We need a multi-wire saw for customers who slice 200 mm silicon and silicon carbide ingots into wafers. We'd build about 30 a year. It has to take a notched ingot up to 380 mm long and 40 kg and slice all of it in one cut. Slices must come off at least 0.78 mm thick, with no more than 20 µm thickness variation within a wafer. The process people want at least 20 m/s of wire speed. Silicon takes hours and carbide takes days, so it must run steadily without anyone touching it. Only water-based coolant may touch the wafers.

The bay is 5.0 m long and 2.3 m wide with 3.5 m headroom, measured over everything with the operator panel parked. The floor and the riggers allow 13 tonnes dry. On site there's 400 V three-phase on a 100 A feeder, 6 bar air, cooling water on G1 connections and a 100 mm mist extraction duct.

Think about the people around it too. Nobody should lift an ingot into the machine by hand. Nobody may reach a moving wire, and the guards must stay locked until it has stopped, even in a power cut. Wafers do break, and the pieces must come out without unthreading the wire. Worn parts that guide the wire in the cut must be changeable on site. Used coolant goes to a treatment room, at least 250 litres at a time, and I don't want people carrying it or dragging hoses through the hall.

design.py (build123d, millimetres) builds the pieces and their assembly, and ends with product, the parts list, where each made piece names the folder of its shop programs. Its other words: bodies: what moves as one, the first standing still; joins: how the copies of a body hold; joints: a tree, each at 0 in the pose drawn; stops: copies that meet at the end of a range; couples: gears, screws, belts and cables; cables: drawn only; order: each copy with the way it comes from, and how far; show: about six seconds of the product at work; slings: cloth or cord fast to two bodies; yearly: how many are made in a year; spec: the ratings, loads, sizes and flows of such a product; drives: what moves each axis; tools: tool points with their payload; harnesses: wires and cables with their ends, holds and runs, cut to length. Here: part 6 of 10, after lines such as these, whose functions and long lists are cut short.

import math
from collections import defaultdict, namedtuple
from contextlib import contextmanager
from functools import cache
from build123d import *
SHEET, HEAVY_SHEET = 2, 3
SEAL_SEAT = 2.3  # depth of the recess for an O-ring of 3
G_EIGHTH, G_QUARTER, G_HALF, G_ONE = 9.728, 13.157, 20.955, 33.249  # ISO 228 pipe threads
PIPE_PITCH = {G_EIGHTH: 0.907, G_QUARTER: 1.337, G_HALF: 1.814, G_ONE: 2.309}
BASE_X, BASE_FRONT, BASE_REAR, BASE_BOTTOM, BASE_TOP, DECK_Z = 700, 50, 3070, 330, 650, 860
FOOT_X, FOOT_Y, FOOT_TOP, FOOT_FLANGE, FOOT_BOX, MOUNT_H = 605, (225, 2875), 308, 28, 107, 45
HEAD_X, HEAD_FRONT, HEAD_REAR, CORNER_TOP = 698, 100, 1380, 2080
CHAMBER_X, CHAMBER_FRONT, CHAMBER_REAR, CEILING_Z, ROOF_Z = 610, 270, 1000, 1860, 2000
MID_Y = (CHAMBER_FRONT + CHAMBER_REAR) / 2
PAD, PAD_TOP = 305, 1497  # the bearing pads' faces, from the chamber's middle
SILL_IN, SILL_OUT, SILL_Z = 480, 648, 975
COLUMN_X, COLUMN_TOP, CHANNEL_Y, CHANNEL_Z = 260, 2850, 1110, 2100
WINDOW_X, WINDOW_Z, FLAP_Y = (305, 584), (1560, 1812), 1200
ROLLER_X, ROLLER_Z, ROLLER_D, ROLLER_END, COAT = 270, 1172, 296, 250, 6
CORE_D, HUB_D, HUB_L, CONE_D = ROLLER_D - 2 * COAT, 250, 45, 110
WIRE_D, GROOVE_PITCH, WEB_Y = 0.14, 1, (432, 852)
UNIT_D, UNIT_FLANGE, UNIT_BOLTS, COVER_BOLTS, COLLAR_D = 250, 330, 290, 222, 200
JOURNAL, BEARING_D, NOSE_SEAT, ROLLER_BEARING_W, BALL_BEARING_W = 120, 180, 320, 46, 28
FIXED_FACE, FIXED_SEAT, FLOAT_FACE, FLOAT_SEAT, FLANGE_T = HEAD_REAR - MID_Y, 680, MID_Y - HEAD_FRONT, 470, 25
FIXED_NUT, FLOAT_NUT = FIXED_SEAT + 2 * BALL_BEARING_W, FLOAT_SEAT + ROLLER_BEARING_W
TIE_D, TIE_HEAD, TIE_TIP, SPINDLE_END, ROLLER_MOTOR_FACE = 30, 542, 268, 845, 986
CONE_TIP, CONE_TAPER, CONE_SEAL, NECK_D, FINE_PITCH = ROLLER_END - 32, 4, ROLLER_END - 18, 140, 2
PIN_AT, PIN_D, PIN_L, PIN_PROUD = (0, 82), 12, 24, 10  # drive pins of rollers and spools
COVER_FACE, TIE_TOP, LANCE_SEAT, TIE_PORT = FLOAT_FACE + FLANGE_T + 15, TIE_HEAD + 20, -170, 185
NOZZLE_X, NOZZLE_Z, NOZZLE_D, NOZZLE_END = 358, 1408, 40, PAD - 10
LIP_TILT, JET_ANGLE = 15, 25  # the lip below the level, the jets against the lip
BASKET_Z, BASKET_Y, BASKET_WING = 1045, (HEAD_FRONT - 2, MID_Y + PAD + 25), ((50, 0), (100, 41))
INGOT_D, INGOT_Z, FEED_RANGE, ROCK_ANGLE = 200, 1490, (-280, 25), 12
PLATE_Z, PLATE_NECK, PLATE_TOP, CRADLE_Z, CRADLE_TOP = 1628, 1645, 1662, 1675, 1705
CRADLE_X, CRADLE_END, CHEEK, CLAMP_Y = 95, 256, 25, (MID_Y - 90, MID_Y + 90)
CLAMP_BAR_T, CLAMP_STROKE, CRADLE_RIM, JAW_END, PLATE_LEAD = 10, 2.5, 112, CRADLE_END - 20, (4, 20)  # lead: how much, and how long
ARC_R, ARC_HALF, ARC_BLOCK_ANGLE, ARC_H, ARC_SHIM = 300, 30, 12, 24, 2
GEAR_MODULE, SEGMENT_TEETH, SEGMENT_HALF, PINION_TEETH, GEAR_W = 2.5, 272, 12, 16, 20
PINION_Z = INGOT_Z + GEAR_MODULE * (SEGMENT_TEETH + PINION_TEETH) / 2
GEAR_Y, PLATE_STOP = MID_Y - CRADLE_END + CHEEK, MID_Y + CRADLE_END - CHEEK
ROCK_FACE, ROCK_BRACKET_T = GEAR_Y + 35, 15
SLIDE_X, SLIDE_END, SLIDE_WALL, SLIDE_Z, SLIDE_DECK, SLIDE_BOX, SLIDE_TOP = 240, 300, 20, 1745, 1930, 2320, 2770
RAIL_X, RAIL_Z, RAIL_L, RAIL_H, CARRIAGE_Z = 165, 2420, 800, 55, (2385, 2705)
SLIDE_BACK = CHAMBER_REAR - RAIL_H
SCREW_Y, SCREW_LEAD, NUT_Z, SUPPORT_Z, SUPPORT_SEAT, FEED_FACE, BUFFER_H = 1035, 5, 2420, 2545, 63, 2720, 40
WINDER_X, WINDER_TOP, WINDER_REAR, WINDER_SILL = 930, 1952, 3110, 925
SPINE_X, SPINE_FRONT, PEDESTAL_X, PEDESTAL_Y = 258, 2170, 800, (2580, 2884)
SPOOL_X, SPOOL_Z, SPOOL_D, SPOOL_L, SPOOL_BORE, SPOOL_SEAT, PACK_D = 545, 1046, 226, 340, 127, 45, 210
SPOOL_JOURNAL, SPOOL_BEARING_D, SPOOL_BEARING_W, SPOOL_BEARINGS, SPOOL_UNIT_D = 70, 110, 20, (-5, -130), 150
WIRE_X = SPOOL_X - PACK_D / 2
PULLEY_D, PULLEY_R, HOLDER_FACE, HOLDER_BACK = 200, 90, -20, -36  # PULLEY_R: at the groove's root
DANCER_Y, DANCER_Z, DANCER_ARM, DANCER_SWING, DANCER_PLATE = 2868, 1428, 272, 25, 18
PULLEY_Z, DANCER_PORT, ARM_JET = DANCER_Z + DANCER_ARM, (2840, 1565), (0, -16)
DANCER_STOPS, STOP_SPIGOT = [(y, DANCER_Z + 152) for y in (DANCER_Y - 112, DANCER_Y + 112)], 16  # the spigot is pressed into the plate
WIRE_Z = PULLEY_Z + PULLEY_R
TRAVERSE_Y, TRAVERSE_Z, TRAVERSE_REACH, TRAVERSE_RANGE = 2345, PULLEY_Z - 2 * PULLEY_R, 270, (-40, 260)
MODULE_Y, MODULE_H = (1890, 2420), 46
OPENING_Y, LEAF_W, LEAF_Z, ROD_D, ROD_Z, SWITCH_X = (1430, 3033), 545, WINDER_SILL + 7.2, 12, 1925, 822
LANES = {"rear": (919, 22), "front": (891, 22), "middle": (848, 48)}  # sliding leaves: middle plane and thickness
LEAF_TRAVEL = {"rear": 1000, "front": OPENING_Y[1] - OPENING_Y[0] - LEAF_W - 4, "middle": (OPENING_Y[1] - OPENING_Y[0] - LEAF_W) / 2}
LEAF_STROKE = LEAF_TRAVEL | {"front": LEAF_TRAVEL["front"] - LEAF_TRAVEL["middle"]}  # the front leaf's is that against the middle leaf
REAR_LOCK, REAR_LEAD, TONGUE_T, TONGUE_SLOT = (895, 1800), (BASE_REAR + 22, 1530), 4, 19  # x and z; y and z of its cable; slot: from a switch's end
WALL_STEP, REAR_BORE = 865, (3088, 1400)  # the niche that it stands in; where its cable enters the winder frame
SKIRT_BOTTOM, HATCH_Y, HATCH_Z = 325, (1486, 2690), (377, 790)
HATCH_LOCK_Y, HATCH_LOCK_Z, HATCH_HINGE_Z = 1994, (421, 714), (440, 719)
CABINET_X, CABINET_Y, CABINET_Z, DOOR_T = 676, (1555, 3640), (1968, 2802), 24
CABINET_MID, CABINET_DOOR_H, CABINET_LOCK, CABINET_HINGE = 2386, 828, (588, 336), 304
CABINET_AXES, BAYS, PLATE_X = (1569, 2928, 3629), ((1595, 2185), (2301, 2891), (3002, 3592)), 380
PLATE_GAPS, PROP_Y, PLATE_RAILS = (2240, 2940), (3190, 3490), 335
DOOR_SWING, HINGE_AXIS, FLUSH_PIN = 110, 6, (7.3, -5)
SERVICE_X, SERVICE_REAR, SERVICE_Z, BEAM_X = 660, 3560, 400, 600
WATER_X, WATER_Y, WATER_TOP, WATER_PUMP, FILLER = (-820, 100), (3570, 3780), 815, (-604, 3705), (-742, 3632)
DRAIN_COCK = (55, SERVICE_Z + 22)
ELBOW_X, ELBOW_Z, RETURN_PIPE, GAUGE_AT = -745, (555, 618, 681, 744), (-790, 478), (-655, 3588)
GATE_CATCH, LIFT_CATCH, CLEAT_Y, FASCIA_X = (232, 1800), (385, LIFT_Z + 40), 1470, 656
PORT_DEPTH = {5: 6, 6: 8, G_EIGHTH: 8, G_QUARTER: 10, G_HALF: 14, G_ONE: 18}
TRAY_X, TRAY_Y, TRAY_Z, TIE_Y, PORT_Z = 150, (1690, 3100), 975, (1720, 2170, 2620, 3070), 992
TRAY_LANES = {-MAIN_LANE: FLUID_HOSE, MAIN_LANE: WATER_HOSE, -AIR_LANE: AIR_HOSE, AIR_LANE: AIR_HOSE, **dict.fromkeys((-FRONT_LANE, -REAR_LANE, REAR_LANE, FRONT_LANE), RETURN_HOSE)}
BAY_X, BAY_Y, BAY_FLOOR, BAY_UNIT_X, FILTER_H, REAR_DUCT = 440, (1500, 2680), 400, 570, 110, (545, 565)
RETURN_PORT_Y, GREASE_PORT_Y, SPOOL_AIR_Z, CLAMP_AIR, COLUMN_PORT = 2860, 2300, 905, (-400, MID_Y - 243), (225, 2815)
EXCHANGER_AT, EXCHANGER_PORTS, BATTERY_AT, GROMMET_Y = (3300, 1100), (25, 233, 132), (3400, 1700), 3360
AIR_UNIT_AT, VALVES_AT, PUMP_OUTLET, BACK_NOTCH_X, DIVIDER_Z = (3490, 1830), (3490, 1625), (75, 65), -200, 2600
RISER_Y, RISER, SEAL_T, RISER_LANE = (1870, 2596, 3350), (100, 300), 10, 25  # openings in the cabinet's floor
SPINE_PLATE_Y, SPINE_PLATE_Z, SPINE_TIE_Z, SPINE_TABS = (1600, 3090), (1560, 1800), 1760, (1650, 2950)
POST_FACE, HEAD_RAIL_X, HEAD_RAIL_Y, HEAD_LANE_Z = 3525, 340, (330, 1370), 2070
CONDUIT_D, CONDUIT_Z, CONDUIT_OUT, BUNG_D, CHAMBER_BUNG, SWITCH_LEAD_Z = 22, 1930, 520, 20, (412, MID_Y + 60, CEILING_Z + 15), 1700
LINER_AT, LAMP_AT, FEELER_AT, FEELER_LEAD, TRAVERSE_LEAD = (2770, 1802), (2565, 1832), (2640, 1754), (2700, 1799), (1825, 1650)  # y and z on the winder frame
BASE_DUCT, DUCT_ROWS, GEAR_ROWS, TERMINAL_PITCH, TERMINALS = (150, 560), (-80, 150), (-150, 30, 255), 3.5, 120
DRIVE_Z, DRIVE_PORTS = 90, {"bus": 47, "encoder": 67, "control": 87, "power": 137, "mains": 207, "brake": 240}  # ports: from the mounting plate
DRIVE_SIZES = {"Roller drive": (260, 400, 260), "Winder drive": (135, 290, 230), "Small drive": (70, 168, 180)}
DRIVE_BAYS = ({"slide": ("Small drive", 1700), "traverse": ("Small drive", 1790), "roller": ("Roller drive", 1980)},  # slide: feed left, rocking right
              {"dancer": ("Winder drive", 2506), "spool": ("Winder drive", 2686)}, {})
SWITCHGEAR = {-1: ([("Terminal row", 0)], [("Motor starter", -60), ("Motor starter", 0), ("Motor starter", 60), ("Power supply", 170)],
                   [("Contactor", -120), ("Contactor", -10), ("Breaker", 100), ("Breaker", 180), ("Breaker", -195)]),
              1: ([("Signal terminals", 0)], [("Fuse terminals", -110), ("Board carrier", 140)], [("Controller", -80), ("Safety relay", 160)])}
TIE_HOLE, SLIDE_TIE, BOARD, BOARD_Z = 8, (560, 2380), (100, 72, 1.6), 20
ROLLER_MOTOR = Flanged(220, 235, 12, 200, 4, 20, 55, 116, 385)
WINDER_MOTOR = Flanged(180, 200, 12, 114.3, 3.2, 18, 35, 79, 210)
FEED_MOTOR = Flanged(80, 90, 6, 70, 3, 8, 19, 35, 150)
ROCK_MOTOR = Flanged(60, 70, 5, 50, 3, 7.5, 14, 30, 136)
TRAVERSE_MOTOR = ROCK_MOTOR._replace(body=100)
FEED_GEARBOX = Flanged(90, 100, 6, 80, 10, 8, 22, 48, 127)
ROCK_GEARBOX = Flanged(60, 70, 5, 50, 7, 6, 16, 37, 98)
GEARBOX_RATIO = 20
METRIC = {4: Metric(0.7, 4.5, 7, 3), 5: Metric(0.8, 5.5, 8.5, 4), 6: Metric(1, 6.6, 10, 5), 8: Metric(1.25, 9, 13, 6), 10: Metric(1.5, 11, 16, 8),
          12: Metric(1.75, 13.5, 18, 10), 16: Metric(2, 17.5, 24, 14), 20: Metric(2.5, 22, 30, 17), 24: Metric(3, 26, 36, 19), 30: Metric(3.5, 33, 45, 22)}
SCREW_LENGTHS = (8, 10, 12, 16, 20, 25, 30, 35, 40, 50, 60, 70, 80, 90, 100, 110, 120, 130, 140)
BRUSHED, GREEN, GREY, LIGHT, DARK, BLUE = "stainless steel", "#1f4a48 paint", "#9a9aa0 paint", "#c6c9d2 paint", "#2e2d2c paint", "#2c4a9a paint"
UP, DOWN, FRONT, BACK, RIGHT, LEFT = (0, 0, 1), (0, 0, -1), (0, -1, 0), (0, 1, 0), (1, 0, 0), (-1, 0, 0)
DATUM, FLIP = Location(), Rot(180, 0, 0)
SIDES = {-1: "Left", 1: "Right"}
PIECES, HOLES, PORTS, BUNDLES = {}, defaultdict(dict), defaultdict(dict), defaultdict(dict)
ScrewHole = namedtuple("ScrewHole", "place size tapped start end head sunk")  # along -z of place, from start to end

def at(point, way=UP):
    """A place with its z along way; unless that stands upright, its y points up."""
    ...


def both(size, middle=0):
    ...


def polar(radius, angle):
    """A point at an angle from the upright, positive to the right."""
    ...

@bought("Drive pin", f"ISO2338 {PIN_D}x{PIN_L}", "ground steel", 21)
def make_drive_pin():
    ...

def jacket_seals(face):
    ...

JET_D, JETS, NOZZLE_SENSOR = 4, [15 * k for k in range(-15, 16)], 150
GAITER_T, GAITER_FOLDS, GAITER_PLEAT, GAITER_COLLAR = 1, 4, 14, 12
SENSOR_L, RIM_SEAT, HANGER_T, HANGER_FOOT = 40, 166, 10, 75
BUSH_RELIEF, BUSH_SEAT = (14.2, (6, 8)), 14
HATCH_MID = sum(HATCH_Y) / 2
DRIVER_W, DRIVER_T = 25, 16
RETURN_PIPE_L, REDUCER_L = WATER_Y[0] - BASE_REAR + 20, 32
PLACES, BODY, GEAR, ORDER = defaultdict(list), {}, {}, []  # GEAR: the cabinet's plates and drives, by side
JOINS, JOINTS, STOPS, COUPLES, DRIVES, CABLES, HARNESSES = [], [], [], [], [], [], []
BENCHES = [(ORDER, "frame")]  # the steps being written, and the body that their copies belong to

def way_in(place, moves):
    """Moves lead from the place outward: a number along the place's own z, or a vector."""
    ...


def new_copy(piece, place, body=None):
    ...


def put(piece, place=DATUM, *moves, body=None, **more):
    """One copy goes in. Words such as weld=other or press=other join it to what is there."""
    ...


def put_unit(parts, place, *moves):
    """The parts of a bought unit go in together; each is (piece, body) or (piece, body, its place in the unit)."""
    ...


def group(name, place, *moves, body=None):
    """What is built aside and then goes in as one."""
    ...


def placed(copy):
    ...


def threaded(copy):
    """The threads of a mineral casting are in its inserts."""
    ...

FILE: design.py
def drill(copy, spot, size, tapped, start, end, head="", sunk=0, book=HOLES):
    piece, origin = placed(threaded(copy) if tapped else copy)
    place = origin.inverse() * spot
    key = tuple(round(v, 2) + 0 for v in (*place.position, *Plane(place).z_dir))
    if tapped and ("bought" in PIECES[piece] or size in PIPE_PITCH) and key not in book[piece]:
        ends = [list((place * Pos(Z=-z)).position) for z in (start, end)]
        PIECES[piece].setdefault("threads", []).append({"male": False, "d": size, "pitch": PIPE_PITCH.get(size) or METRIC[size].pitch, "from": ends[0], "to": ends[1]})
    book[piece][key] = ScrewHole(place, size, tapped, start, end, head, sunk)


def bolt(size, grip, spots, through, into, head="Cap", sunk=0, length=None, singly=False, reach=1, then=(), wall=None, bottoming=False):
    """Screws whose heads bear at the spots pass the grip of one or more copies and are tapped into another, or through its wall; reach and then lead them out."""
    length = length or next(n for n in SCREW_LENGTHS if n >= grip + 1.25 * size)
    piece = f"{head} screw M{size}x{length}"
    standard = {"Cap": "ISO4762", "Button": "ISO7380"}[head]
    PIECES[piece] = {"bought": f"{standard} M{size}x{length}", "finish": BRUSHED}
    runout = 2 if bottoming or "bought" in PIECES[placed(threaded(into))[0]] else 3  # pitches of hole under the tip; thin floors take a bottoming tap
    for spot in spots:
        for k, copy in enumerate([through] if isinstance(through, str) else through):
            drill(copy, spot, size, False, 0, grip + 0.5, *(() if k else (head, sunk)))
        drill(into, spot, size, True, grip, grip + wall if wall else length + runout * METRIC[size].pitch)
    for batch in [[spot] for spot in spots] if singly else [spots]:
        BENCHES[-1][0].append({"put": [new_copy(piece, spot, BODY[into]) for spot in batch], **way_in(batch[0], [length + sunk + reach, *then])})


def screw_in(piece, place, into, size, depth):
    """A bought part with a stud of its own."""
    drill(into, place, size, True, 0, depth + 3)
    return put(piece, place, depth + 2, body=BODY[into])


def port(copy, point, way, size, elbow=None):
    """A tapped port, and the end of the hose whose fitting is screwed down in it; an elbow turns the hose along the face."""
    drill(copy, at(point, way), size, True, 0, PORT_DEPTH[size], book=PORTS)
    seat = 3.1 if elbow else -PORT_DEPTH[size] * (size in PIPE_PITCH)
    return {"on": threaded(copy), "by": "fitting", "at": list(Vector(point) + Vector(way) * seat), "out": list(way), **({"exit": list(elbow)} if elbow else {})}


def screw_into_port(piece, copy, point, way):
    port(copy, point, way, G_ONE)
    return put(piece, at(point, way), 20)


def tie(copy, point, way):
    return {"tie": copy, "at": list(point), "along": list(way)}


def hose(name, line, start, *way, slack=0):
    """A hose, laid at this step: from a port, by way of corners and holds, to a port. Its length is that of the way with the corners rounded."""
    holds, run, points = {}, ["from"], [Vector(start["at"])]
    for stop in way:
        points.append(Vector(stop["at"] if isinstance(stop, dict) else stop))
        if isinstance(stop, dict):
            legs = [b - a for a, b in zip(points, points[1:])]
            turns = [math.radians(a.get_angle(b)) for a, b in zip(legs, legs[1:])]
            length = sum(leg.length for leg in legs) - sum(5 * line.d * (2 * math.tan(turn / 2) - turn) for turn in turns)
            label = "to" if stop is way[-1] else f"hold {len(holds) + 1}"
            run += [5 * round(length / 5) + slack if turns else math.ceil(length), *map(list, points[1:-1]), label]
            holds.update({} if stop is way[-1] else {label: stop})
            points = points[-1:]
    HARNESSES.append({"name": name, "after": ORDER[-1]["put"][-1], "ends": {"from": start, "to": way[-1]}, "holds": holds, "runs": [run],
                      "cables": [{"kind": line.kind, "d": line.d, "from": "from", "to": "to"}]})


def along_tray(lane):
    """The ties of a lane, from the rear to the front."""
    return [tie("Hose tray-1", (lane, y, TRAY_Z + SHEET + TRAY_LANES[lane].d / 2 + 0.1), FRONT) for y in reversed(TIE_Y)]


def spots(place, points, z=0):
    return [place * Pos(x, y, z) for x, y in points]


def circle(d, count, start=45):
    return [polar(d / 2, start + 360 * k / count) for k in range(count)]


def grid(us, vs):
    return [(u, v) for u in us for v in vs]


def side(s, x, y, z, toward=None):
    """A place on the left (-1) or right (1) side, with z outward, and y up or else x toward the front or back."""
    return Location(Plane((s * x, y, z), x_dir=toward or (0, s, 0), z_dir=(s, 0, 0)))


def on_side(s, x, points):
    return [side(s, x, y, z) for y, z in points]


def on_end(y, way, points):
    return [at((x, y, z), way) for x, z in points]


def on_top(z, points, way=UP):
    return [at((x, y, z), way) for x, y in points]


def joint(name, kind, on, place, travel=None, stops=(), **more):
    """The body of that name moves along or about the place's z; stops are the pairs that meet at the two ends."""
    JOINTS.append({"name": name, "type": kind, "on": on, "moves": name, "at": list(place.position), "axis": list(Plane(place).z_dir),
                   **({"range": list(travel)} if travel else {}), **more})
    STOPS.extend({"joint": name, "at": end, "between": list(pair)} for end, pair in zip(travel or (), stops) if pair)


def drive(name, by, rated, peak, speed, brake=False):
    DRIVES.append({"joint": name, "by": list(by), "rated": rated, "peak": peak, "speed": speed, "brake": brake})


def fit_motor(name, size, place, into, rotor, turn=0, length=None):
    case, shaft = put_unit([(f"{name} case", BODY[into], Rot(0, 0, turn)), (f"{name} shaft", rotor)], place, -size.shaft_l - 5)
    bolt(size.screw, size.flange, spots(place * FLIP, circle(size.bolts, 4), size.flange), case, into, length=length, reach=size.body, bottoming=bool(length))
    return case, shaft


def fit_geared_motor(name, gearbox, motor, place, into, output):
    rotor, behind = f"{name.lower()} rotor", place * Pos(Z=-gearbox.body)
    case, shaft, hub = put_unit([(f"{name} gearbox case", BODY[into]), (f"{name} gearbox shaft", output), (f"{name} gearbox hub", rotor)], place, -gearbox.shaft_l - 5)
    bolt(gearbox.screw, gearbox.flange, spots(place * FLIP, circle(gearbox.bolts, 4), gearbox.flange), case, into, singly=True)
    servo = fit_motor(f"{name} motor", motor, behind, case, rotor)
    JOINS.append([hub, servo[1], "clamp"])
    joint(output, "hinge", BODY[into], place)
    joint(rotor, "hinge", BODY[into], behind)
    COUPLES.append({"follows": rotor, "drive": output, "ratio": GEARBOX_RATIO, "between": [hub, shaft], "unit": True})
    return servo, shaft


def fit_bearing(name, place, travel, rotor):
    return put_unit([(f"{name} outer ring", None), (f"{name} inner ring", rotor)], place, travel)


def fit_button(piece, place, wall):
    put(piece, place, 50)
    put("Panel nut", place * Pos(Z=-wall), -45)


def fit_stop_button(name, place, wall):
    put("Stop shroud", place, 10)
    body, head = put_unit([("Stop button body", None), ("Stop button head", name)], place * Pos(Z=2), 90)
    put("Panel nut", place * Pos(Z=-wall), -45)
    joint(name, "slide", BODY[body], place, (-5, 0), [(head, body)], holds_by=[body, head])


def fit_plunger(name, place, door):
    body, pin = put_unit([("Plunger body", None), ("Plunger pin", name)], place, 30)
    joint(name, "slide", "frame", place, (0, 8), [(pin, body)], holds_by=[body, pin])
    return {"after": {name: 8}, "holds_by": [pin, door]}


def fit_door(name, piece, place, hinges, frame, shut_on, locks=(), kind="Hinge", pin=(0, HINGE_AXIS), behind=None, way=(80,), tongue_way=None):
    """A door on two weld-on hinges, locked or held behind a locked one; at hinges and locks, -x points to the door's free edge."""
    with group(name, hinges[0], *way, body=name):
        door = put(piece, place)
        housings = [put("Lock housing", lock, 25, snap=door) for lock in locks]
    for k, (lock, housing) in enumerate(zip(locks, housings)):  # the tongues come from above or through the next door's opening, and turn toward each other
        tongue = put("Lock tongue", lock, -60, tongue_way or Plane(lock).x_dir * -450, body=f"{name} lock {k + 1}")
        lower = Plane(lock).to_local_coords(locks[1 - k].position).Y > 0
        joint(BODY[tongue], "hinge", name, lock * FLIP if lower else lock, (0, 90), holds_by=[housing, tongue])
    for hinge in hinges:
        fixed, moving = put_unit([(f"{kind} blade", "frame"), (f"{kind} leaf", name)], hinge, 30)
        JOINS.extend([[fixed, frame, "weld"], [moving, door, "weld"]])
    first = {f"{behind or name} lock {k}": 90 for k in (1, 2) if locks or behind} | ({behind: 90} if behind else {})
    joint(name, "hinge", "frame", hinges[0] * Pos(X=pin[0], Z=pin[1]) * Rot(-90, 0, 0), (0, DOOR_SWING), [(door, shut_on), pin != FLUSH_PIN and (moving, fixed)],
          **({"after": first} if first else {}))


def fit_pulley(name, place, holder):
    carrier = BODY[holder]
    with group(name, place, 10, body=name):
        wheel = put("Pulley wheel", place)
        put("Pulley rim", place, 30, overmould=wheel)
        outer, _ = fit_bearing("Pulley bearing", place * Pos(Z=-8), -20, carrier)
        JOINS.append([outer, wheel, "press"])
        bush = put("Pulley bush", place, 25, body=carrier)
    bolt(8, BUSH_SEAT + 8, [place * Pos(Z=BUSH_SEAT)], bush, holder, sunk=8, length=40)
    joint(name, "hinge", carrier, place)


def set_casting(piece, eye_bolt, eyes):
    """A frame is poured round its inserts, and lowered on by four eye bolts."""
    with group(piece.lower(), DATUM, 400):
        casting = put(piece, DATUM, 2300, overmould=put(f"{piece} inserts"))
    for eye in eyes:
        drill(casting, eye, eye_bolt, True, 0, 2 * eye_bolt)


def line_holes(casting, places, d, depth):
    """Plain cast-in sleeves, where no core could be drawn."""
    for place in places:
        drill(threaded(casting), place, d, False, 0, depth, book=PORTS)


def fit_frames():
    feet = [Pos(s * FOOT_X, y, 0) for y in FOOT_Y for s in SIDES]
    put("Base", DATUM, 600, overmould=put("Base inserts"))
    for k, place in enumerate(feet, 1):
        with group(f"foot {k}", place, (math.copysign(250, place.position.X), 0, 0)):
            foot = put("Foot", place)
            put_unit([("Mount cup", None), ("Mount pad", None)], place, -30)
        bolt(16, FOOT_FLANGE, spots(place * FLIP, grid(both(70), both(145)), FOOT_FLANGE - FOOT_TOP), foot, BASE)
    set_casting("Head frame", 30, on_top(ROOF_Z, grid(both(450), (185, 1190))))
    sill_screws, grip = grid(both(545), both(230, MID_Y)), 100
    line_holes(HEAD, on_top(SILL_Z, sill_screws), METRIC[20].head + 1, SILL_Z - BASE_TOP - grip)
    line_holes(HEAD, on_end(MID_Y + PAD, FRONT, grid(both(578), (1114, 1301))), 10, 20)  # for the roller changing aid
    bolt(20, grip, on_top(BASE_TOP + grip, sill_screws), [threaded(HEAD), HEAD], BASE, length=140, reach=SILL_Z - BASE_TOP)
    set_casting("Winder frame", 24, on_top(CABINET_Z[0], grid(both(205), (2100, 2850))))
    bolt(20, 90, on_top(DECK_Z + 90, grid(both(85), (2270, 2950))), SPINE, BASE, length=140)
    hose_tray = put("Hose tray", DATUM, (0, 1450, 0))
    for s in SIDES:
        bolt(6, SHEET, [at((s * (TRAY_X - SHEET), y, TRAY_Z + 36), (-s, 0, 0)) for y in (2220, 3040)], hose_tray, SPINE, "Button")
    plate = put("Cable spine", DATUM, (0, 1550, 0))
    bolt(8, HEAVY_SHEET, on_top(CEILING_Z - HEAVY_SHEET, [(28, y) for y in SPINE_TABS], DOWN), plate, SPINE)


def fit_trough():
    with group("trough", DATUM, 560, (-1400, 0, 0)):
        trough = put("Trough")
        put("Trough spout", Pos(Y=MID_Y), -20, weld=trough)
        for e in both(1):
            put("Trough end", at((0, MID_Y + e * (PAD - 4), 0), (0, e, 0)), 20, weld=trough)
    bolt(6, SHEET, on_top(SILL_Z + SHEET, grid(both(580), both(270, MID_Y))), trough, HEAD, "Button", reach=560, then=[(-1400, 0, 0)])
    put("Trough sealant", Pos(0, MID_Y, SILL_Z), in_place="poured", glue=[trough, HEAD])


def fit_bearing_unit(place, rotor, fixed):
    housing = put("Fixed housing" if fixed else "Floating housing", place)
    for seal, z in zip(("Nose seal", "Jacket seal"), jacket_seals(FIXED_FACE if fixed else FLOAT_FACE)):
        put(seal, place * Pos(Z=z), in_place="opened")
    length, seat, nut = ("Long", FIXED_SEAT, FIXED_NUT) if fixed else ("Short", FLOAT_SEAT, FLOAT_NUT)
    spindle = put("Drive spindle" if fixed else "Floating spindle", place, -560, body=rotor)
    put("Cone seal", place * Pos(Z=CONE_SEAL), body=rotor, in_place="opened")
    if fixed:
        put("Drive pin", place * Pos(*PIN_AT, ROLLER_END - PIN_PROUD), -PIN_L, body=rotor, press=spindle)
    rings = [fit_bearing("Roller bearing", place * Pos(Z=NOSE_SEAT), 540, rotor)]
    put(f"{length} inner spacer", place, 500, body=rotor)
    put(f"{length} outer spacer", place, 500)
    rings.append(fit_bearing("Spindle bearing" if fixed else "Roller bearing", place * Pos(Z=seat), 180 if fixed else 100, rotor))
    JOINS.extend([inner, spindle, "press"] for _, inner in rings)
    put("Spindle lock nut", place * Pos(Z=nut), 120, body=rotor)
    return housing, spindle


def fit_roller(s):
    rotor = f"{SIDES[s].lower()} roller"
    rear, front = (at((s * ROLLER_X, MID_Y, ROLLER_Z), way) for way in (BACK, FRONT))
    with group(f"{rotor} fixed unit", rear, 540):
        housing, spindle = fit_bearing_unit(rear, rotor, True)
        coupling = put("Roller coupling", rear * Pos(Z=800), 50, body=rotor, clamp=spindle)
        lantern = put("Motor lantern", rear, 210)
        bolt(10, 20, spots(rear, circle(COVER_BOLTS, 4, 0), FIXED_FACE + FLANGE_T + 20), lantern, housing, singly=True)
    bolt(12, FLANGE_T, spots(rear, circle(UNIT_BOLTS, 6, 0), FIXED_FACE + FLANGE_T), housing, HEAD, length=50, reach=700)
    motor = fit_motor("Roller motor", ROLLER_MOTOR, at((s * ROLLER_X, MID_Y + ROLLER_MOTOR_FACE, ROLLER_Z), FRONT), lantern, rotor)
    JOINS.append([coupling, motor[1], "clamp"])
    for end in (rear, front):
        ring = put("Seal ring", end, -100, (s * 700, 0, 0))
        bolt(8, 12, spots(end * FLIP, circle(UNIT_BOLTS, 8), 12 - PAD), ring, HEAD, sunk=9, reach=80, then=[(s * 600, 0, 0)])
    with group(rotor, front, 33, (s * 700, 0, 0), body=rotor):
        core = put("Roller core", front)
        for end in (rear, front):
            put("Roller hub", end, HUB_L + 5, weld=core)
        put("Roller coat", front, 2 * ROLLER_END + 5, overmould=core)
    with group(f"{rotor} floating unit", front, 430):
        housing, _ = fit_bearing_unit(front, rotor, False)
    bolt(12, FLANGE_T, spots(front, circle(UNIT_BOLTS, 6, 0), FLOAT_FACE + FLANGE_T), housing, HEAD, length=50)
    put("Face seal", front * Pos(Z=TIE_HEAD - SEAL_SEAT / 2), 40, body=rotor)
    put("Water lance", front, 780, body=rotor, glue=put("Tie rod", front, 920, body=rotor))
    face = front * Pos(Z=COVER_FACE)
    put_unit([("Union body", None), ("Union rotor", rotor)], face, 90)  # tightened by its hexagon, with thread sealant, before the cover goes over it
    bolt(8, 6, spots(face, circle(COVER_BOLTS, 3, 0), -9), put("Bearing cover", front, 120), housing, sunk=9)
    joint(rotor, "hinge", "frame", rear)
    drive(rotor, motor, 89, 286, 9680)  # 15 kW at 1613 rpm: 25 m/s


def fit_cradle():
    """The cradle with its clamp, rails and gear segment; gives the curved carriages."""
    cradle = put("Cradle")
    cheeks = {e: put(piece, DATUM, (0, 20 * e, 0), weld=cradle) for e, piece in ((-1, "Front cheek"), (1, "Rear cheek"))}
    for s in SIDES:
        jaw = put("Clamp jaw", Pos(0, MID_Y, 0) * Rot(0, 0, 90 - 90 * s), -40)
        bolt(8, 30, on_top(CRADLE_Z - 30, grid([s * 78], [MID_Y + 190 * k for k in (-1, 0, 1)]), DOWN), jaw, cradle, sunk=13)
    cylinders = []
    for y in CLAMP_Y:
        cylinders.append(put_unit([("Clamp cylinder case", None), ("Clamp cylinder piston", "clamp")], Pos(0, y, CRADLE_TOP), 180))
        bolt(6, 12, spots(Pos(0, y, CRADLE_TOP), circle(98, 4), 12), cylinders[-1][0], cradle, length=30)
    bar = put("Clamp bar", Pos(0, MID_Y, PLATE_TOP), -50, body="clamp")
    for y, (_, piston) in zip(CLAMP_Y, cylinders):
        bolt(6, CLAMP_BAR_T - 6.5, on_top(PLATE_TOP + 6.5, [(0, y)], DOWN), bar, piston, sunk=6.5, length=16)
    joint("clamp", "slide", "rock", Pos(0, CLAMP_Y[0], CRADLE_TOP), (0, CLAMP_STROKE), [(bar, "Mounting plate-1"), cylinders[0][::-1]])
    drive("clamp", cylinders[0], 5000, 5000, 5)
    gear = at((0, GEAR_Y, INGOT_Z), BACK)
    segment = put("Gear segment", gear, (0, 0, 120))
    bolt(8, 11, spots(gear, [polar(ARC_R - 25, a) for a in (-11, 0, 11)], 11), segment, cheeks[-1], sunk=9, wall=CHEEK)
    carriages = []
    for e in both(1):
        face = at((0, MID_Y + e * CRADLE_END, INGOT_Z), (0, e, 0))
        turns = [Rot(0, 0, a) for a in both(ARC_BLOCK_ANGLE)]
        rail, *blocks = put_unit([("Curved rail", None), *[("Curved carriage", "feed", turn) for turn in turns]], face, 20)
        bolt(4, 7, spots(face, [polar(ARC_R, a) for a in (-26, -4, 4, 26)], 7), rail, cheeks[e], sunk=5.5, length=16)
        carriages += [(name, face * turn) for name, turn in zip(blocks, turns)]
    return carriages


def fit_feed():
    carriages = []
    for s in SIDES:
        seat = at((s * RAIL_X, CHAMBER_REAR, RAIL_Z), FRONT)
        rail = put("Feed rail", seat, 40)
        bolt(8, 17, spots(seat, [(0, 80 * k - 360) for k in range(10)], 17), rail, HEAD, sunk=12, length=40)
        carriages += [(put("Feed carriage", seat * Pos(Y=z - RAIL_Z), (0, 0, 560), body="feed"), s * RAIL_X, z) for z in CARRIAGE_Z]
    axis = Pos(0, SCREW_Y, 0)
    with group("feed drive", DATUM, (0, -200, 0)):
        housing = put("Feed drive housing", axis * Pos(Z=SUPPORT_Z))
        support, _ = put_unit([("Screw support housing", None), ("Screw support inner", "feed screw")], axis * Pos(Z=SUPPORT_Z + 30), 35, (0, -100, 0))
        bolt(8, 18, spots(axis, circle(80, 4), SUPPORT_Z + 48), support, housing, sunk=9, length=40, wall=30)
        upper = screw_in("Buffer", at((52, SCREW_Y, SUPPORT_Z), DOWN), housing, 8, 14)
        with group("ball screw", axis, -120):
            screw, nut = put_unit([("Feed screw", "feed screw", Pos(Z=SUPPORT_Z - 2)), ("Feed nut", "feed", Pos(Z=NUT_Z))], axis)
            bracket = put("Nut bracket", axis * Pos(Z=NUT_Z), 220, body="feed")
            bolt(8, 12, spots(axis * FLIP, [polar(32.5, a) for a in (0, 45, 135, 180, 225, 315)], 12 - NUT_Z), nut, bracket)
        put("Screw lock nut", axis * Pos(Z=SUPPORT_Z + 59), 125, body="feed screw")
        coupling = put("Feed coupling", axis * Pos(Z=SUPPORT_Z + 78), 105, body="feed screw", clamp=screw)
        servo, shaft = fit_geared_motor("Feed", FEED_GEARBOX, FEED_MOTOR, axis * Pos(Z=FEED_FACE) * Rot(0, 180, 0), housing, "feed screw")
        JOINS.append([coupling, shaft, "clamp"])
    bolt(10, 22, on_end(CHANNEL_Y - 22, FRONT, grid(both(58), (SUPPORT_Z + 50, FEED_FACE - 38))), housing, HEAD)
    lower = screw_in("Buffer", at((-52, SCREW_Y, CHANNEL_Z)), HEAD, 8, 14)
    roof = Pos(0, MID_Y, ROOF_Z)
    wiper, frame = put("Slide wiper", roof, 4, (0, -100, 0)), put("Wiper frame", roof * Pos(Z=4), 4, (0, -100, 0))
    bolt(6, 8, spots(roof, grid(both(SLIDE_X + 24), both(220)), 8), [frame, wiper], HEAD)
    with group("feed slide", DATUM, 1300, body="feed"):
        slide = put("Feed slide")
        face = at((0, ROCK_FACE, PINION_Z), FRONT)
        with group("rocking drive", DATUM, -200):
            bracket_2 = put("Rocking bracket", face)
            rock_servo, shaft = fit_geared_motor("Rocking", ROCK_GEARBOX, ROCK_MOTOR, face, bracket_2, "rocking pinion")
            pinion = put("Rocking pinion", face * Pos(Z=ROCK_FACE - GEAR_Y - GEAR_W), 30, body="rocking pinion", press=shaft)
        bolt(8, SLIDE_WALL, on_top(SLIDE_DECK + SLIDE_WALL, grid(both(42), (ROCK_FACE + 6, ROCK_FACE + 32))), slide, bracket_2, length=40, wall=ROCK_BRACKET_T)
        deck = Pos(0, CLAMP_AIR[1], SLIDE_DECK + SLIDE_WALL)
        bolt(6, 6, spots(deck, [(x, 0) for x in both(138)], 6), put("Clamp booster", deck, 400), slide, reach=400)
        place = at((0, SLIDE_BACK - 30, DIVIDER_Z), FRONT)
        bolt(6, 30, spots(place, [(0, y) for y in both(18)], 30), put("Grease divider", place, 20), slide, length=50)
        with group("cradle", DATUM, -130, body="rock"):
            curved = fit_cradle()
        shim = put("Carriage shim", at((0, MID_Y + CRADLE_END + ARC_H, INGOT_Z), BACK), (0, 0, -90))
        for name, place in curved:
            bolt(5, 9, spots(place, grid(both(12), both(17, ARC_R)), ARC_H + 9), [slide, shim] if place.position.Y > MID_Y else slide, name, sunk=SLIDE_WALL - 9)
    for name, x, z in carriages:
        bolt(8, 30, on_end(SLIDE_BACK - 30, FRONT, grid(both(25, x), both(25, z))), slide, name)
    bolt(10, 19, on_end(SLIDE_BACK - 19, FRONT, grid(both(50), both(16, NUT_Z + 30))), slide, bracket, sunk=11)
    gaiter = put("Rocking gaiter", Pos(Y=MID_Y), -135, (-1000, 0, 0), body="feed", glue=slide)
    place = Pos(0, MID_Y, CRADLE_Z - GAITER_T)
    frame = put("Gaiter frame", place, -60, (-1000, 0, 0), body="rock")
    bolt(6, HEAVY_SHEET + GAITER_T, spots(place * FLIP, grid(both(CRADLE_RIM - 8), both(160)), HEAVY_SHEET), [frame, gaiter], "Cradle-1", "Button")
    joint("feed", "slide", "frame", axis * Pos(Z=NUT_Z), FEED_RANGE, [(bracket, lower), (bracket, upper)])
    joint("rock", "hinge", "feed", at((0, MID_Y, INGOT_Z), FRONT), both(ROCK_ANGLE))
    COUPLES.append({"follows": "feed screw", "drive": "feed", "ratio": 360 / SCREW_LEAD, "between": [screw, nut], "unit": True})
    COUPLES.append({"follows": "rocking pinion", "drive": "rock", "ratio": -SEGMENT_TEETH / PINION_TEETH, "between": [pinion, "Gear segment-1"]})
    drive("feed", servo, 7000, 14000, 12.5, brake=True)  # the current is limited to what the screw's support bears
    drive("rock", rock_servo, 400, 900, 50, brake=True)


def fit_chamber(s):
    name = SIDES[s].lower()
    place = at((s * NOZZLE_X, MID_Y + PAD - 5, NOZZLE_Z), (0, -s, 0))
    with group(f"{name} nozzle plate", DATUM, (s * 500, 0, 0)):  # the fluid comes from the rear
        plate = put("Nozzle plate", place)
        for face in (place, place * FLIP):
            put("Face seal", face * Pos(Z=5 - SEAL_SEAT / 2), 10)
    bolt(6, 10, on_end(MID_Y + NOZZLE_END, FRONT, [(s * (NOZZLE_X + x), NOZZLE_Z + 72) for x in (15, -85)]), plate, HEAD, length=30)
    axis = at((s * NOZZLE_X, MID_Y, NOZZLE_Z), (0, s, 0))
    with group(f"{name} nozzle", DATUM, (s * 500, 0, 0)):
        pipe = put("Nozzle pipe", axis * Rot(0, 0, -LIP_TILT - JET_ANGLE))
        put("Nozzle lip", axis * Rot(0, 0, -LIP_TILT), (s * 20, 0, -20), weld=pipe)
        ends = [at((s * NOZZLE_X, MID_Y + e * NOZZLE_END, NOZZLE_Z), (0, -e, 0)) for e in both(1)]
        welded = put("Nozzle block", ends[1], -15, weld=pipe)
        blocks = [put("Blind nozzle block", ends[0], -15, glue=pipe), welded]
    for end, piece, grip, length, into in zip(ends, blocks, (22 + PAD - NOZZLE_END, 22), (50, 30), (HEAD, plate)):
        bolt(6, grip, spots(end, [(0, y) for y in both(29)], 22), piece, into, length=length)
    put("Nozzle sensor", Pos(Y=NOZZLE_SENSOR) * axis, (0, 0, 40), clamp=pipe)
    seat = at((s * sum(WINDOW_X) / 2, FLAP_Y, WIRE_Z - 69), BACK)
    bolt(6, 3, spots(seat, grid(both(150), [102]), 3), put("Wire flap", seat, 200), HEAD, "Button")
    place = side(s, WIRE_X, WEB_Y[s > 0] + PULLEY_R, PULLEY_Z)
    with group(f"{name} hanger", DATUM, *([(0, -60, 0)] if s > 0 else []), (s * 400, 0, 0)):
        hanger = put("Outlet hanger" if s > 0 else "Inlet hanger", place)
        sensor = put("Force sensor", place, 10)
        bolt(5, HANGER_T, spots(place * FLIP, circle(56, 3, 0), 8 + SENSOR_L + HANGER_T), hanger, sensor, length=16)
        fit_pulley(f"{name} sensing pulley", place, sensor)
    bolt(8, HANGER_T, on_top(CEILING_Z - HANGER_T, [(s * (WIRE_X - 105), place.position.Y + y) for y in ((-460, -28) if s > 0 else both(28))], DOWN), hanger, HEAD, length=25, reach=330, then=[(s * 450, 0, 0)])


def fit_head_rail(s):
    place = Pos(s * HEAD_RAIL_X, sum(HEAD_RAIL_Y) / 2, ROOF_Z) * Rot(0, 0, 90 - 90 * s)
    bolt(6, HEAVY_SHEET, spots(place, [(-22, y) for y in both(400)], HEAVY_SHEET), put("Head cable rail", place, 20), HEAD, "Button")
    put("Cable bung", Pos(s * CHAMBER_BUNG[0], *CHAMBER_BUNG[1:]), 160, glue=HEAD)  # set back from the spray


def fit_basket():
    wall = at((0, HEAD_FRONT, BASKET_Z), FRONT)
    face = wall * Pos(Z=HEAD_FRONT - BASKET_Y[0])
    with group("basket", DATUM, (0, -1000, 0)):
        front = put("Basket front", face, 10, weld=put("Basket", Pos(0, MID_Y, BASKET_Z)))
        gasket = put("Basket gasket", wall, -900)
    bolt(6, 5, spots(face, [(x, 0) for x in both(95)], HEAVY_SHEET), [front, gasket], HEAD)


def fit_spool(s):
    rotor = f"{SIDES[s].lower()} spool"
    place = at((s * SPOOL_X, PEDESTAL_Y[0], SPOOL_Z), FRONT)
    with group(f"{rotor} unit", place, 280):
        housing = put("Spool housing", place)
        rings = [fit_bearing("Spool bearing", place * Pos(Z=z), travel, rotor) for z, travel in zip(SPOOL_BEARINGS, (30, -25))]
        spindle = put("Spool spindle", place, 235, body=rotor, press=[inner for _, inner in rings])
        put("Drive pin", place * Pos(*PIN_AT, SPOOL_SEAT + PIN_PROUD - PIN_L), PIN_L, body=rotor, press=spindle)
        put("Spool lock nut", place * Pos(Z=SPOOL_BEARINGS[1] - 18), -80, body=rotor)
        coupling = put("Spool coupling", place * Pos(Z=-265), -40, body=rotor, clamp=spindle)
    bolt(8, 7, spots(place, circle(218, 4), 7), housing, SPINE, sunk=8, length=25, reach=400)
    motor = fit_motor("Spool motor", WINDER_MOTOR, place * Pos(Z=PEDESTAL_Y[0] - PEDESTAL_Y[1]) * Rot(0, 0, 90 * s), SPINE, rotor)
    JOINS.append([coupling, motor[1], "clamp"])
    seat = place * Pos(Z=SPOOL_SEAT)
    with group(rotor, place, SPOOL_L, body=rotor):
        put("Wire pack", seat, in_place="wound", linked=put("Spool", seat))
    cap = put("Spool cap", seat * Pos(Z=SPOOL_L), 10, body=rotor)
    bolt(16, 24, [seat * Pos(Z=SPOOL_L + 16)], cap, spindle, sunk=17)
    joint(rotor, "hinge", "frame", place)
    drive(rotor, motor, 20, 84, 18000)  # 6.3 kW at 3000 rpm; 25 m/s takes 2270 rpm on the full pack and 2510 on the bare barrel


def fit_dancer(s):
    name = f"{SIDES[s].lower()} dancer"
    pivot, tip = side(s, SPINE_X, DANCER_Y, DANCER_Z), side(s, WIRE_X, DANCER_Y, PULLEY_Z)
    with group(name, pivot, 230, (0, 0, 40), 500):
        plate = put(f"{SIDES[s]} dancer plate")
        for y, z in DANCER_STOPS:
            put("Dancer stop", side(s, SPINE_X + DANCER_PLATE, y, z), 25, press=plate)
        motor = fit_motor("Dancer motor", WINDER_MOTOR, pivot, plate, name, turn=90 * s, length=30)
        hub = put("Dancer hub", pivot, 160, body=name)
        arm = put("Dancer arm", tip, 30, body=name)
        face = WIRE_X + HOLDER_FACE - SPINE_X
        bolt(12, face - WINDER_MOTOR.shaft_l, [pivot * Pos(Z=face)], [arm, hub], motor[1])
        fit_pulley(f"{name} pulley", tip, arm)
    bolt(8, 10, on_side(s, SPINE_X + 10, grid((2508, 2775, 3042), (1285, 1620))), plate, SPINE, sunk=8, length=25)
    joint(name, "hinge", "frame", pivot, both(DANCER_SWING))
    drive(name, motor, 28, 84, 360)


def fit_traverse(s):
    name, z = f"{SIDES[s].lower()} traverse", TRAVERSE_Z + TRAVERSE_REACH
    place = Location(Plane((s * (SPINE_X + 32), MODULE_Y[0], z), x_dir=(0, 0, s), z_dir=BACK))
    y = TRAVERSE_Y - TRAVERSE_REACH
    body, carriage, screw = put_unit([("Traverse module body", None), ("Traverse module carriage", name, Pos(Z=y - MODULE_Y[0])),
                                      ("Traverse module screw", f"{name} screw")], place, (s * 100, 0, 0))
    bolt(6, 36, on_side(s, SPINE_X + 36, grid((MODULE_Y[0] + 80, MODULE_Y[1] - 20), both(35, z))), body, SPINE)
    motor = fit_motor("Traverse motor", TRAVERSE_MOTOR, place * Rot(0, 0, 90 * s), body, BODY[screw])
    JOINS.append([screw, motor[1], "clamp"])
    post = put("Traverse post", side(s, SPINE_X + MODULE_H, y, z), 20, body=name)
    tip = side(s, WIRE_X, TRAVERSE_Y, TRAVERSE_Z)
    arm = put("Traverse arm", tip * Rot(0, 0, 45 * s), 20, body=name)
    bolt(6, WIRE_X + HOLDER_FACE - SPINE_X - MODULE_H, on_side(s, WIRE_X + HOLDER_FACE, grid(both(17, y), both(17, z))), [arm, post], carriage)
    fit_pulley(f"{name} pulley", tip, arm)
    joint(name, "slide", "frame", place * Pos(Z=y - MODULE_Y[0]), TRAVERSE_RANGE, [(carriage, body)] * 2)
    joint(BODY[screw], "hinge", "frame", place)
    COUPLES.append({"follows": BODY[screw], "drive": name, "ratio": -36, "between": [screw, carriage], "unit": True})
    drive(name, motor, 700, 2100, 500)


def fit_skirt(s):
    name = SIDES[s].lower()
    piece, lug = ("Fluid filter", 212) if s < 0 else ("Grease pump", 93)
    bay = Pos(s * BAY_UNIT_X, HATCH_MID, BAY_FLOOR)
    bolt(8, 6, spots(bay, [(0, y) for y in both(lug)], 6), put(piece, bay * Rot(0, 0, 90), (s * 300, 0, 0)), BASE, then=[(s * 300, 0, 0)])
    if s < 0:
        screw_into_port("Check valve", BASE, (-BAY_UNIT_X, BAY_Y[0], BAY_FLOOR + FILTER_H), BACK)
    with group(f"{name} skirt", DATUM, (s * 200, 0, 0)):
        skirt = put(f"{SIDES[s]} skirt")
        floor = put("Skirt floor", side(s, WINDER_X, HATCH_MID, SKIRT_BOTTOM), (0, 0, -60), weld=skirt)
        mullion = put("Skirt mullion", side(s, WINDER_X - DOOR_T, HATCH_MID, (SKIRT_BOTTOM + DECK_Z) / 2, BACK), (0, 0, 560), weld=floor)
    bolt(8, HEAVY_SHEET, on_side(s, BASE_X + HEAVY_SHEET, grid((HEAD_REAR + 28, BASE_REAR - 28), (420, 800))), skirt, BASE, length=16)
    hinges = [[side(s, WINDER_X, y, z, toward) for z in HATCH_HINGE_Z] for y, toward in ((HATCH_Y[0] + 1.5, FRONT), (HATCH_Y[1] - 1.5, BACK))]
    fit_door(f"{name} rear base door", "Plain base door", side(s, WINDER_X, HATCH_Y[1] - 1.5, (sum(HATCH_Z) - 1) / 2, BACK), hinges[1], skirt, mullion, behind=f"{name} base door")
    fit_door(f"{name} base door", f"{SIDES[s]} base door", DATUM, hinges[0], skirt, mullion, [side(s, WINDER_X, HATCH_LOCK_Y, z, FRONT) for z in HATCH_LOCK_Z], tongue_way=(0, 0, 480))


def fit_sliding_leaf(s, lane, *way):
    """Gives the leaf, what stops it at the front end of its way, and the y of that stop."""
    name, (x, depth) = f"{SIDES[s].lower()} {lane} leaf", LANES[lane]
    middle = OPENING_Y[1] - leaf_shut(s, lane) - LEAF_W / 2
    edge, back = both(LEAF_W / 2, middle)
    hangers = (edge - 290 if lane == "middle" else edge + 22, back - 22)
    with group(name, DATUM, *way, body=name):
        nose = leaf = put("Middle leaf" if lane == "middle" else "Sliding leaf", side(s, x, middle, 0))
        arm = put("Leaf outrigger", at((s * x, edge, ROD_Z - 33.5), FRONT), 10, weld=leaf) if lane == "middle" else leaf
        if lane == "front":
            put(f"{SIDES[s]} switch tongue", Pos(Y=edge), (-s * 40, 0, 0), weld=leaf)
            nose = put("Edge handle", Location(Plane((s * x, edge, 1100), x_dir=(s, 0, 0), z_dir=FRONT)), 10, weld=leaf)
        elif lane == "rear":
            put("Rear tongue", Pos(0, back, REAR_LOCK[1]) * Rot(0, 90 - 90 * s, 0), (-s * 40, 0, 0), weld=leaf)
            put("Leaf handle", side(s, WINDER_X, OPENING_Y[1] - 14, 1100), 10, weld=leaf)
        else:
            put("Leaf driver", Pos(s * (x + (depth + DRIVER_W) / 2), edge + SHEET + DRIVER_T / 2, 1600), (s * 20, 0, 0), weld=leaf)
        places = [at((s * x, y, ROD_Z), toward) for y, toward in zip(hangers, (BACK, FRONT))]
        blocks = [put("Door hanger", place, (-s * 30, 0, 0), weld=on) for place, on in zip(places, (arm, leaf))]
        for place, hanger in zip(places, blocks):  # after all welding
            put("Door bush", place, 30, press=hanger)
    return (leaf, blocks[0], hangers[0] - 15) if lane == "middle" else (leaf, nose, edge)


def leaf_shut(s, lane):
    return LEAF_TRAVEL[lane] if s > 0 and lane != "rear" else 0

def fit_sliding_leaves(s, rods, plate):
    """Rear and front leaf each lock in a guard switch; the front leaf drives the middle one."""
    hand, onto_rods = SIDES[s].lower(), (0, -1650, 0)
    leaves = {"rear": fit_sliding_leaf(s, "rear", onto_rods)}
    with group(f"{hand} telescopic leaves", DATUM, onto_rods):
        leaves["middle"] = fit_sliding_leaf(s, "middle", onto_rods)
        leaves["front"] = fit_sliding_leaf(s, "front", (0, 0, 20), (s * 100, 0, 0))
    def slide(lane, on, stops, **more):
        x, travel = LANES[lane][0], LEAF_STROKE[lane]
        shut = travel * bool(leaf_shut(s, lane))
        joint(f"{hand} {lane} leaf", "slide", on, at((s * x, OPENING_Y[1] - leaf_shut(s, lane) - LEAF_W / 2, ROD_Z), BACK), (shut - travel, shut), stops, **more)

    for lane in ("rear", "middle"):
        leaf, nose, y = leaves[lane]
        collar = put("Rod collar", at((s * LANES[lane][0], y + leaf_shut(s, lane) - LEAF_TRAVEL[lane], ROD_Z), FRONT), 260, clamp=rods[lane])
        after = {"after": {f"left {other} leaf": -LEAF_STROKE[other] for other in ("middle", "front")}} if (s, lane) == (-1, "rear") else {}
        slide(lane, "frame", [(nose, collar), (leaf, plate)], **after)
    slide("front", f"{hand} middle leaf", [(leaves["front"][0], f"Leaf driver-{1 + (s > 0)}")] * 2)


def fit_winder_housing(s):
    name, across_way = SIDES[s].lower(), (0, -s, 0)
    liner = put("Winder liner", side(s, SPINE_X, *LINER_AT), (0, 0, 330))
    bolt(6, SHEET, on_side(s, SPINE_X + SHEET, grid((2692, 2969), (1669, 1930))), liner, SPINE, "Button")
    place = side(s, SPINE_X + SHEET, *LAMP_AT)
    bolt(5, 4 + SHEET, spots(place, [(x, 0) for x in both(116)], 4), [put("Winder lamp", place, 20), liner], SPINE)
    place = side(s, SPINE_X + 2 * SHEET, *FEELER_AT, FRONT)
    pad = put("Feeler pad", place * Pos(Z=-SHEET), 20)
    bolt(5, 3 * SHEET, spots(place, [(-12, y) for y in both(45)], SHEET), [put("Wire feeler", place, 20), pad], SPINE, length=16)
    place = Pos(0, sum(OPENING_Y) / 2) * Rot(0, 0, 90 - 90 * s)
    with group(f"{name} drip tray", DATUM, (s * 700, 0, 0)):
        drip = put(f"{SIDES[s]} drip tray")
        sill = put("Winder sill", place, 30, weld=drip)
    bolt(6, SHEET, on_top(DECK_Z + SHEET, [(s * 670, y) for y in (1450, 3030)]), drip, BASE, "Button")
    track = put("Door track", place * Pos(0, 0, WINDER_SILL), 20)
    bolt(6, 3.5, on_top(WINDER_SILL + 3.5, [(s * LANES["middle"][0], sum(OPENING_Y) / 2 + 700 * k) for k in (-1, 0, 1)]), track, sill, "Button", sunk=3.5)
    with group(f"{name} winder housing", DATUM, 10, (s * 800, 0, 0)):
        rear = put("Rod plate", at((0, OPENING_Y[1] + 3, 0), across_way))
        beam = put("Door beam", at((s * 790, OPENING_Y[1], 1852), FRONT), 10, weld=rear)
        rods = {lane: put("Door rod", at((s * x, OPENING_Y[1], ROD_Z), FRONT), 10, weld=rear) for lane, (x, _) in LANES.items()}
        fit_sliding_leaves(s, rods, rear)
        front = put("Rod plate", at((0, OPENING_Y[0] - 3, 0), across_way), (0, -20, 0), weld=beam)
        with group(f"{name} winder post", DATUM, (0, -80, 0)):
            post = put(f"{SIDES[s]} winder post", weld=front)
            nuts = put("Switch nut plate", at((0, HEAD_REAR + SHEET + 3, 0), across_way), (0, 10, 0), weld=post)
        with group(f"{name} winder wall", DATUM, (0, 80, 0)):
            wall = put(f"{SIDES[s]} winder wall", weld=rear)
            put("Switch nut plate", at((s * (REAR_LOCK[0] - SWITCH_X), BASE_REAR - SHEET - 3, REAR_LOCK[1] - ROD_Z), across_way), (0, -60, 0), weld=wall)
        roof = put(f"{SIDES[s]} winder roof", DATUM, 20, weld=[post, wall])
        put("Panel cleat", side(s, HEAD_X, CLEAT_Y, WINDER_TOP + SHEET), (0, 0, 20), weld=roof)
    bolt(8, SHEET, on_end(HEAD_REAR + SHEET, BACK, grid([s * 665], (950, 1880))), post, HEAD, length=16, reach=60, then=[(-s * 665, 0, 0)])
    bolt(8, SHEET, on_end(WINDER_REAR, BACK, grid([s * 220], (950, 1880))), wall, SPINE, length=16)
    bracket = put(f"{SIDES[s]} switch bracket", DATUM, (0, -20, 0))
    bolt(6, HEAVY_SHEET + SHEET, on_end(HEAD_REAR - HEAVY_SHEET, FRONT, [(s * 795, 1689)]), [bracket, post], nuts, "Button", length=10)
    put("Cable bung", at((s * SWITCH_X, HEAD_REAR - SHEET, SWITCH_LEAD_Z), BACK), -20, glue=nuts)
    place = at((s * SWITCH_X, HEAD_REAR - HEAVY_SHEET, 1944), FRONT)
    bolt(6, 43, spots(place, [(-15 * s, -50), (15 * s, -180)], 38), [put("Guard switch", place, 60), bracket, post], nuts, sunk=10, length=50)


def fit_rear_lock(s):
    """The rear leaf's pull draws its switch against the wall."""
    wall, place = f"{SIDES[s]} winder wall-1", at((s * REAR_LOCK[0], BASE_REAR, REAR_LOCK[1] + TONGUE_SLOT), BACK)
    put("Cable bung", side(s, WALL_STEP - SHEET / 2 - SEAL_T / 2, *REAR_LEAD), 20, glue=wall)
    bolt(6, 38 + SHEET, spots(place, [(15 * s, -50), (-15 * s, -180)], 38), [put("Guard switch", place, 60), wall], f"Switch nut plate-{3 + s}", sunk=10)


def fit_service_unit():
    middle, z = sum(WATER_Y) / 2, SERVICE_Z - 35
    with group("service frame", DATUM, (0, 200, 0)):
        cross = put("Service cross beam", at((WATER_X[0], middle, z), RIGHT))
        beams, plates = [], []
        for s in SIDES:
            beams.append(put("Service beam", at((s * BEAM_X, middle - 35, z), FRONT), 10, weld=cross))
            plates.append(put("Service beam plate", at((s * BEAM_X, BASE_REAR, z), BACK), -10, weld=beams[-1]))
            put("Lashing tab", Pos(-s * (WATER_X[0] + 20), middle, BASE_BOTTOM) * Rot(0, 0, 90 - 90 * s), -10, weld=cross)
        shell = put("Water tank shell", DATUM, 20, weld=cross)
        end = side(-1, -WATER_X[0], middle, 0)
        wall = put("Water tank front", DATUM, (0, -10, 0), weld=shell)
        put("Cable post", DATUM, (0, -10, 0), weld=wall)
        put("Water tank back", DATUM, (0, 10, 0), weld=shell)
        place = at((RETURN_PIPE[0], WATER_Y[0], RETURN_PIPE[1]), FRONT)
        put("Return reducer", place * Pos(Z=RETURN_PIPE_L), 10, weld=put("Return pipe", place, 10, weld=wall))
        put("Port bar", at((ELBOW_X, WATER_Y[0] + HEAVY_SHEET, 0), BACK), (0, 0, 300), weld=wall)
        put("Drain boss", end * Pos(*DRAIN_COCK, -HEAVY_SHEET) * FLIP, (0, 0, 420), weld=shell)
        with group("water tank lid", DATUM, 30):
            lid = put("Water tank lid", weld=shell)
            put("Filler neck", Pos(*FILLER, WATER_TOP - 4) * FLIP, 10, weld=lid)
        bolt(5, 12, spots(end, [(-50, y) for y in both(145, 635)], 12), put("Level gauge", end * Pos(-50, 635), 10), shell, sunk=6, length=16)
        put("Drain cock", end * Pos(*DRAIN_COCK), 15)
        for height in ELBOW_Z:
            put("Water elbow", at((ELBOW_X, WATER_Y[0], height), FRONT), 15)
        put("Filler cap", Pos(*FILLER, WATER_TOP), 15)
        place = Pos(*WATER_PUMP, WATER_TOP)
        pump = put_unit([("Water pump case", None), ("Water pump rotor", "water pump")], place, 330)
        bolt(6, 10, spots(place, circle(118, 4), 10), pump[0], lid, length=16, singly=True)
        put("Pressure gauge", Pos(*GAUGE_AT, WATER_TOP) * Rot(0, 0, 90), 15)
        joint("water pump", "hinge", "frame", place)
        drive("water pump", pump, 1.8, 4, 17000)
    for s, beam, plate in zip(SIDES, beams, plates):
        bolt(12, 12, on_end(BASE_REAR + 12, BACK, grid(both(53, s * BEAM_X), (z, z + 115))), plate, BASE, length=35)
        with group(f"{SIDES[s].lower()} service cover", DATUM, 1600):
            cover = put(f"{SIDES[s]} service cover")
            place = at((s * (SERVICE_X - HEAVY_SHEET), *EXCHANGER_AT), (-s, 0, 0)) * Rot(0, 0, 90 + 90 * s)
            bolt(6, 4, spots(place, [(0, y) for y in both(277)], 4), put("Heat exchanger", place, 100), cover, "Button", length=10)
            if s < 0:
                place = side(s, SERVICE_X, *AIR_UNIT_AT)
                bolt(6, 4, spots(place, [(x, 0) for x in both(48)], 4), put("Air unit", place, 10), cover, "Button", length=10)
                place = side(s, SERVICE_X, *VALVES_AT)
                bolt(6, 22, spots(place, [(0, y) for y in both(74)], 22), put("Valve terminal", place, 10), cover)
                put("Hose grommet", side(s, SERVICE_X, GROMMET_Y, 0), 10, glue=cover)
            else:
                battery = put("Water battery", at((SERVICE_X - HEAVY_SHEET, *BATTERY_AT), LEFT), 100)
                bolt(8, HEAVY_SHEET, on_side(s, SERVICE_X, [(y, BATTERY_AT[1]) for y in both(80, BATTERY_AT[0])]), cover, battery)
        bolt(6, HEAVY_SHEET, on_top(SERVICE_Z + HEAVY_SHEET, [(s * BEAM_X, y) for y in PROP_Y]), cover, beam, "Button")


def fit_service_back():
    back = put("Service back", at((0, SERVICE_REAR, 0), BACK), (0, 3, 0), (1400, 0, 0))
    for s in SIDES:
        bolt(6, SHEET, on_end(SERVICE_REAR + SHEET, BACK, grid([s * (SERVICE_X - 22)], (1000, 1800))), back, f"{SIDES[s]} service cover-1", "Button")


def fit_mounting_plate(s, bay, rails):
    """The front and middle bays hold the drives; the rear bay holds power on the left, and control on the right."""
    middle = sum(BAYS[bay]) / 2
    place = side(s, PLATE_X, middle, CABINET_MID)
    face = place * Pos(Z=HEAVY_SHEET)
    with group(f"{SIDES[s].lower()} bay {bay + 1}", place, 340):
        plate = GEAR[s, bay] = put(("Main drive plate", "Axis drive plate", "Switchgear plate")[bay], place)
        hats = [put("Top hat rail", face * Pos(Y=y), 25, weld=plate) for y in GEAR_ROWS * (bay == 2)]  # spot welded
        for axis, (piece, y) in DRIVE_BAYS[bay].items():
            seat = face * Pos(s * (y - middle), DRIVE_Z)
            GEAR[s, axis] = put(piece, seat, 25)
            bolt(5, 4, spots(seat, [(0, v) for v in both(DRIVE_SIZES[piece][1] / 2 - 8)], 4), GEAR[s, axis], plate, "Button", length=8)
        for rail, y, devices in zip(hats, GEAR_ROWS, SWITCHGEAR[s]):
            for piece, x in devices:
                device = put(piece, face * Pos(x, y), 25, snap=rail)
                if piece == "Board carrier":
                    put("Sensor board", face * Pos(x, y, BOARD_Z), 25, snap=device)
        for y in DUCT_ROWS * (bay == 2):
            bolt(5, 2, spots(face, [(x, y) for x in both(220)], 2), put("Wiring duct", face * Pos(Y=y), 270), plate, "Button", length=8)
    for rail, y in zip(rails, both(PLATE_RAILS)):
        bolt(6, HEAVY_SHEET, spots(face, [(x, y) for x in both(240)]), plate, rail, "Button")
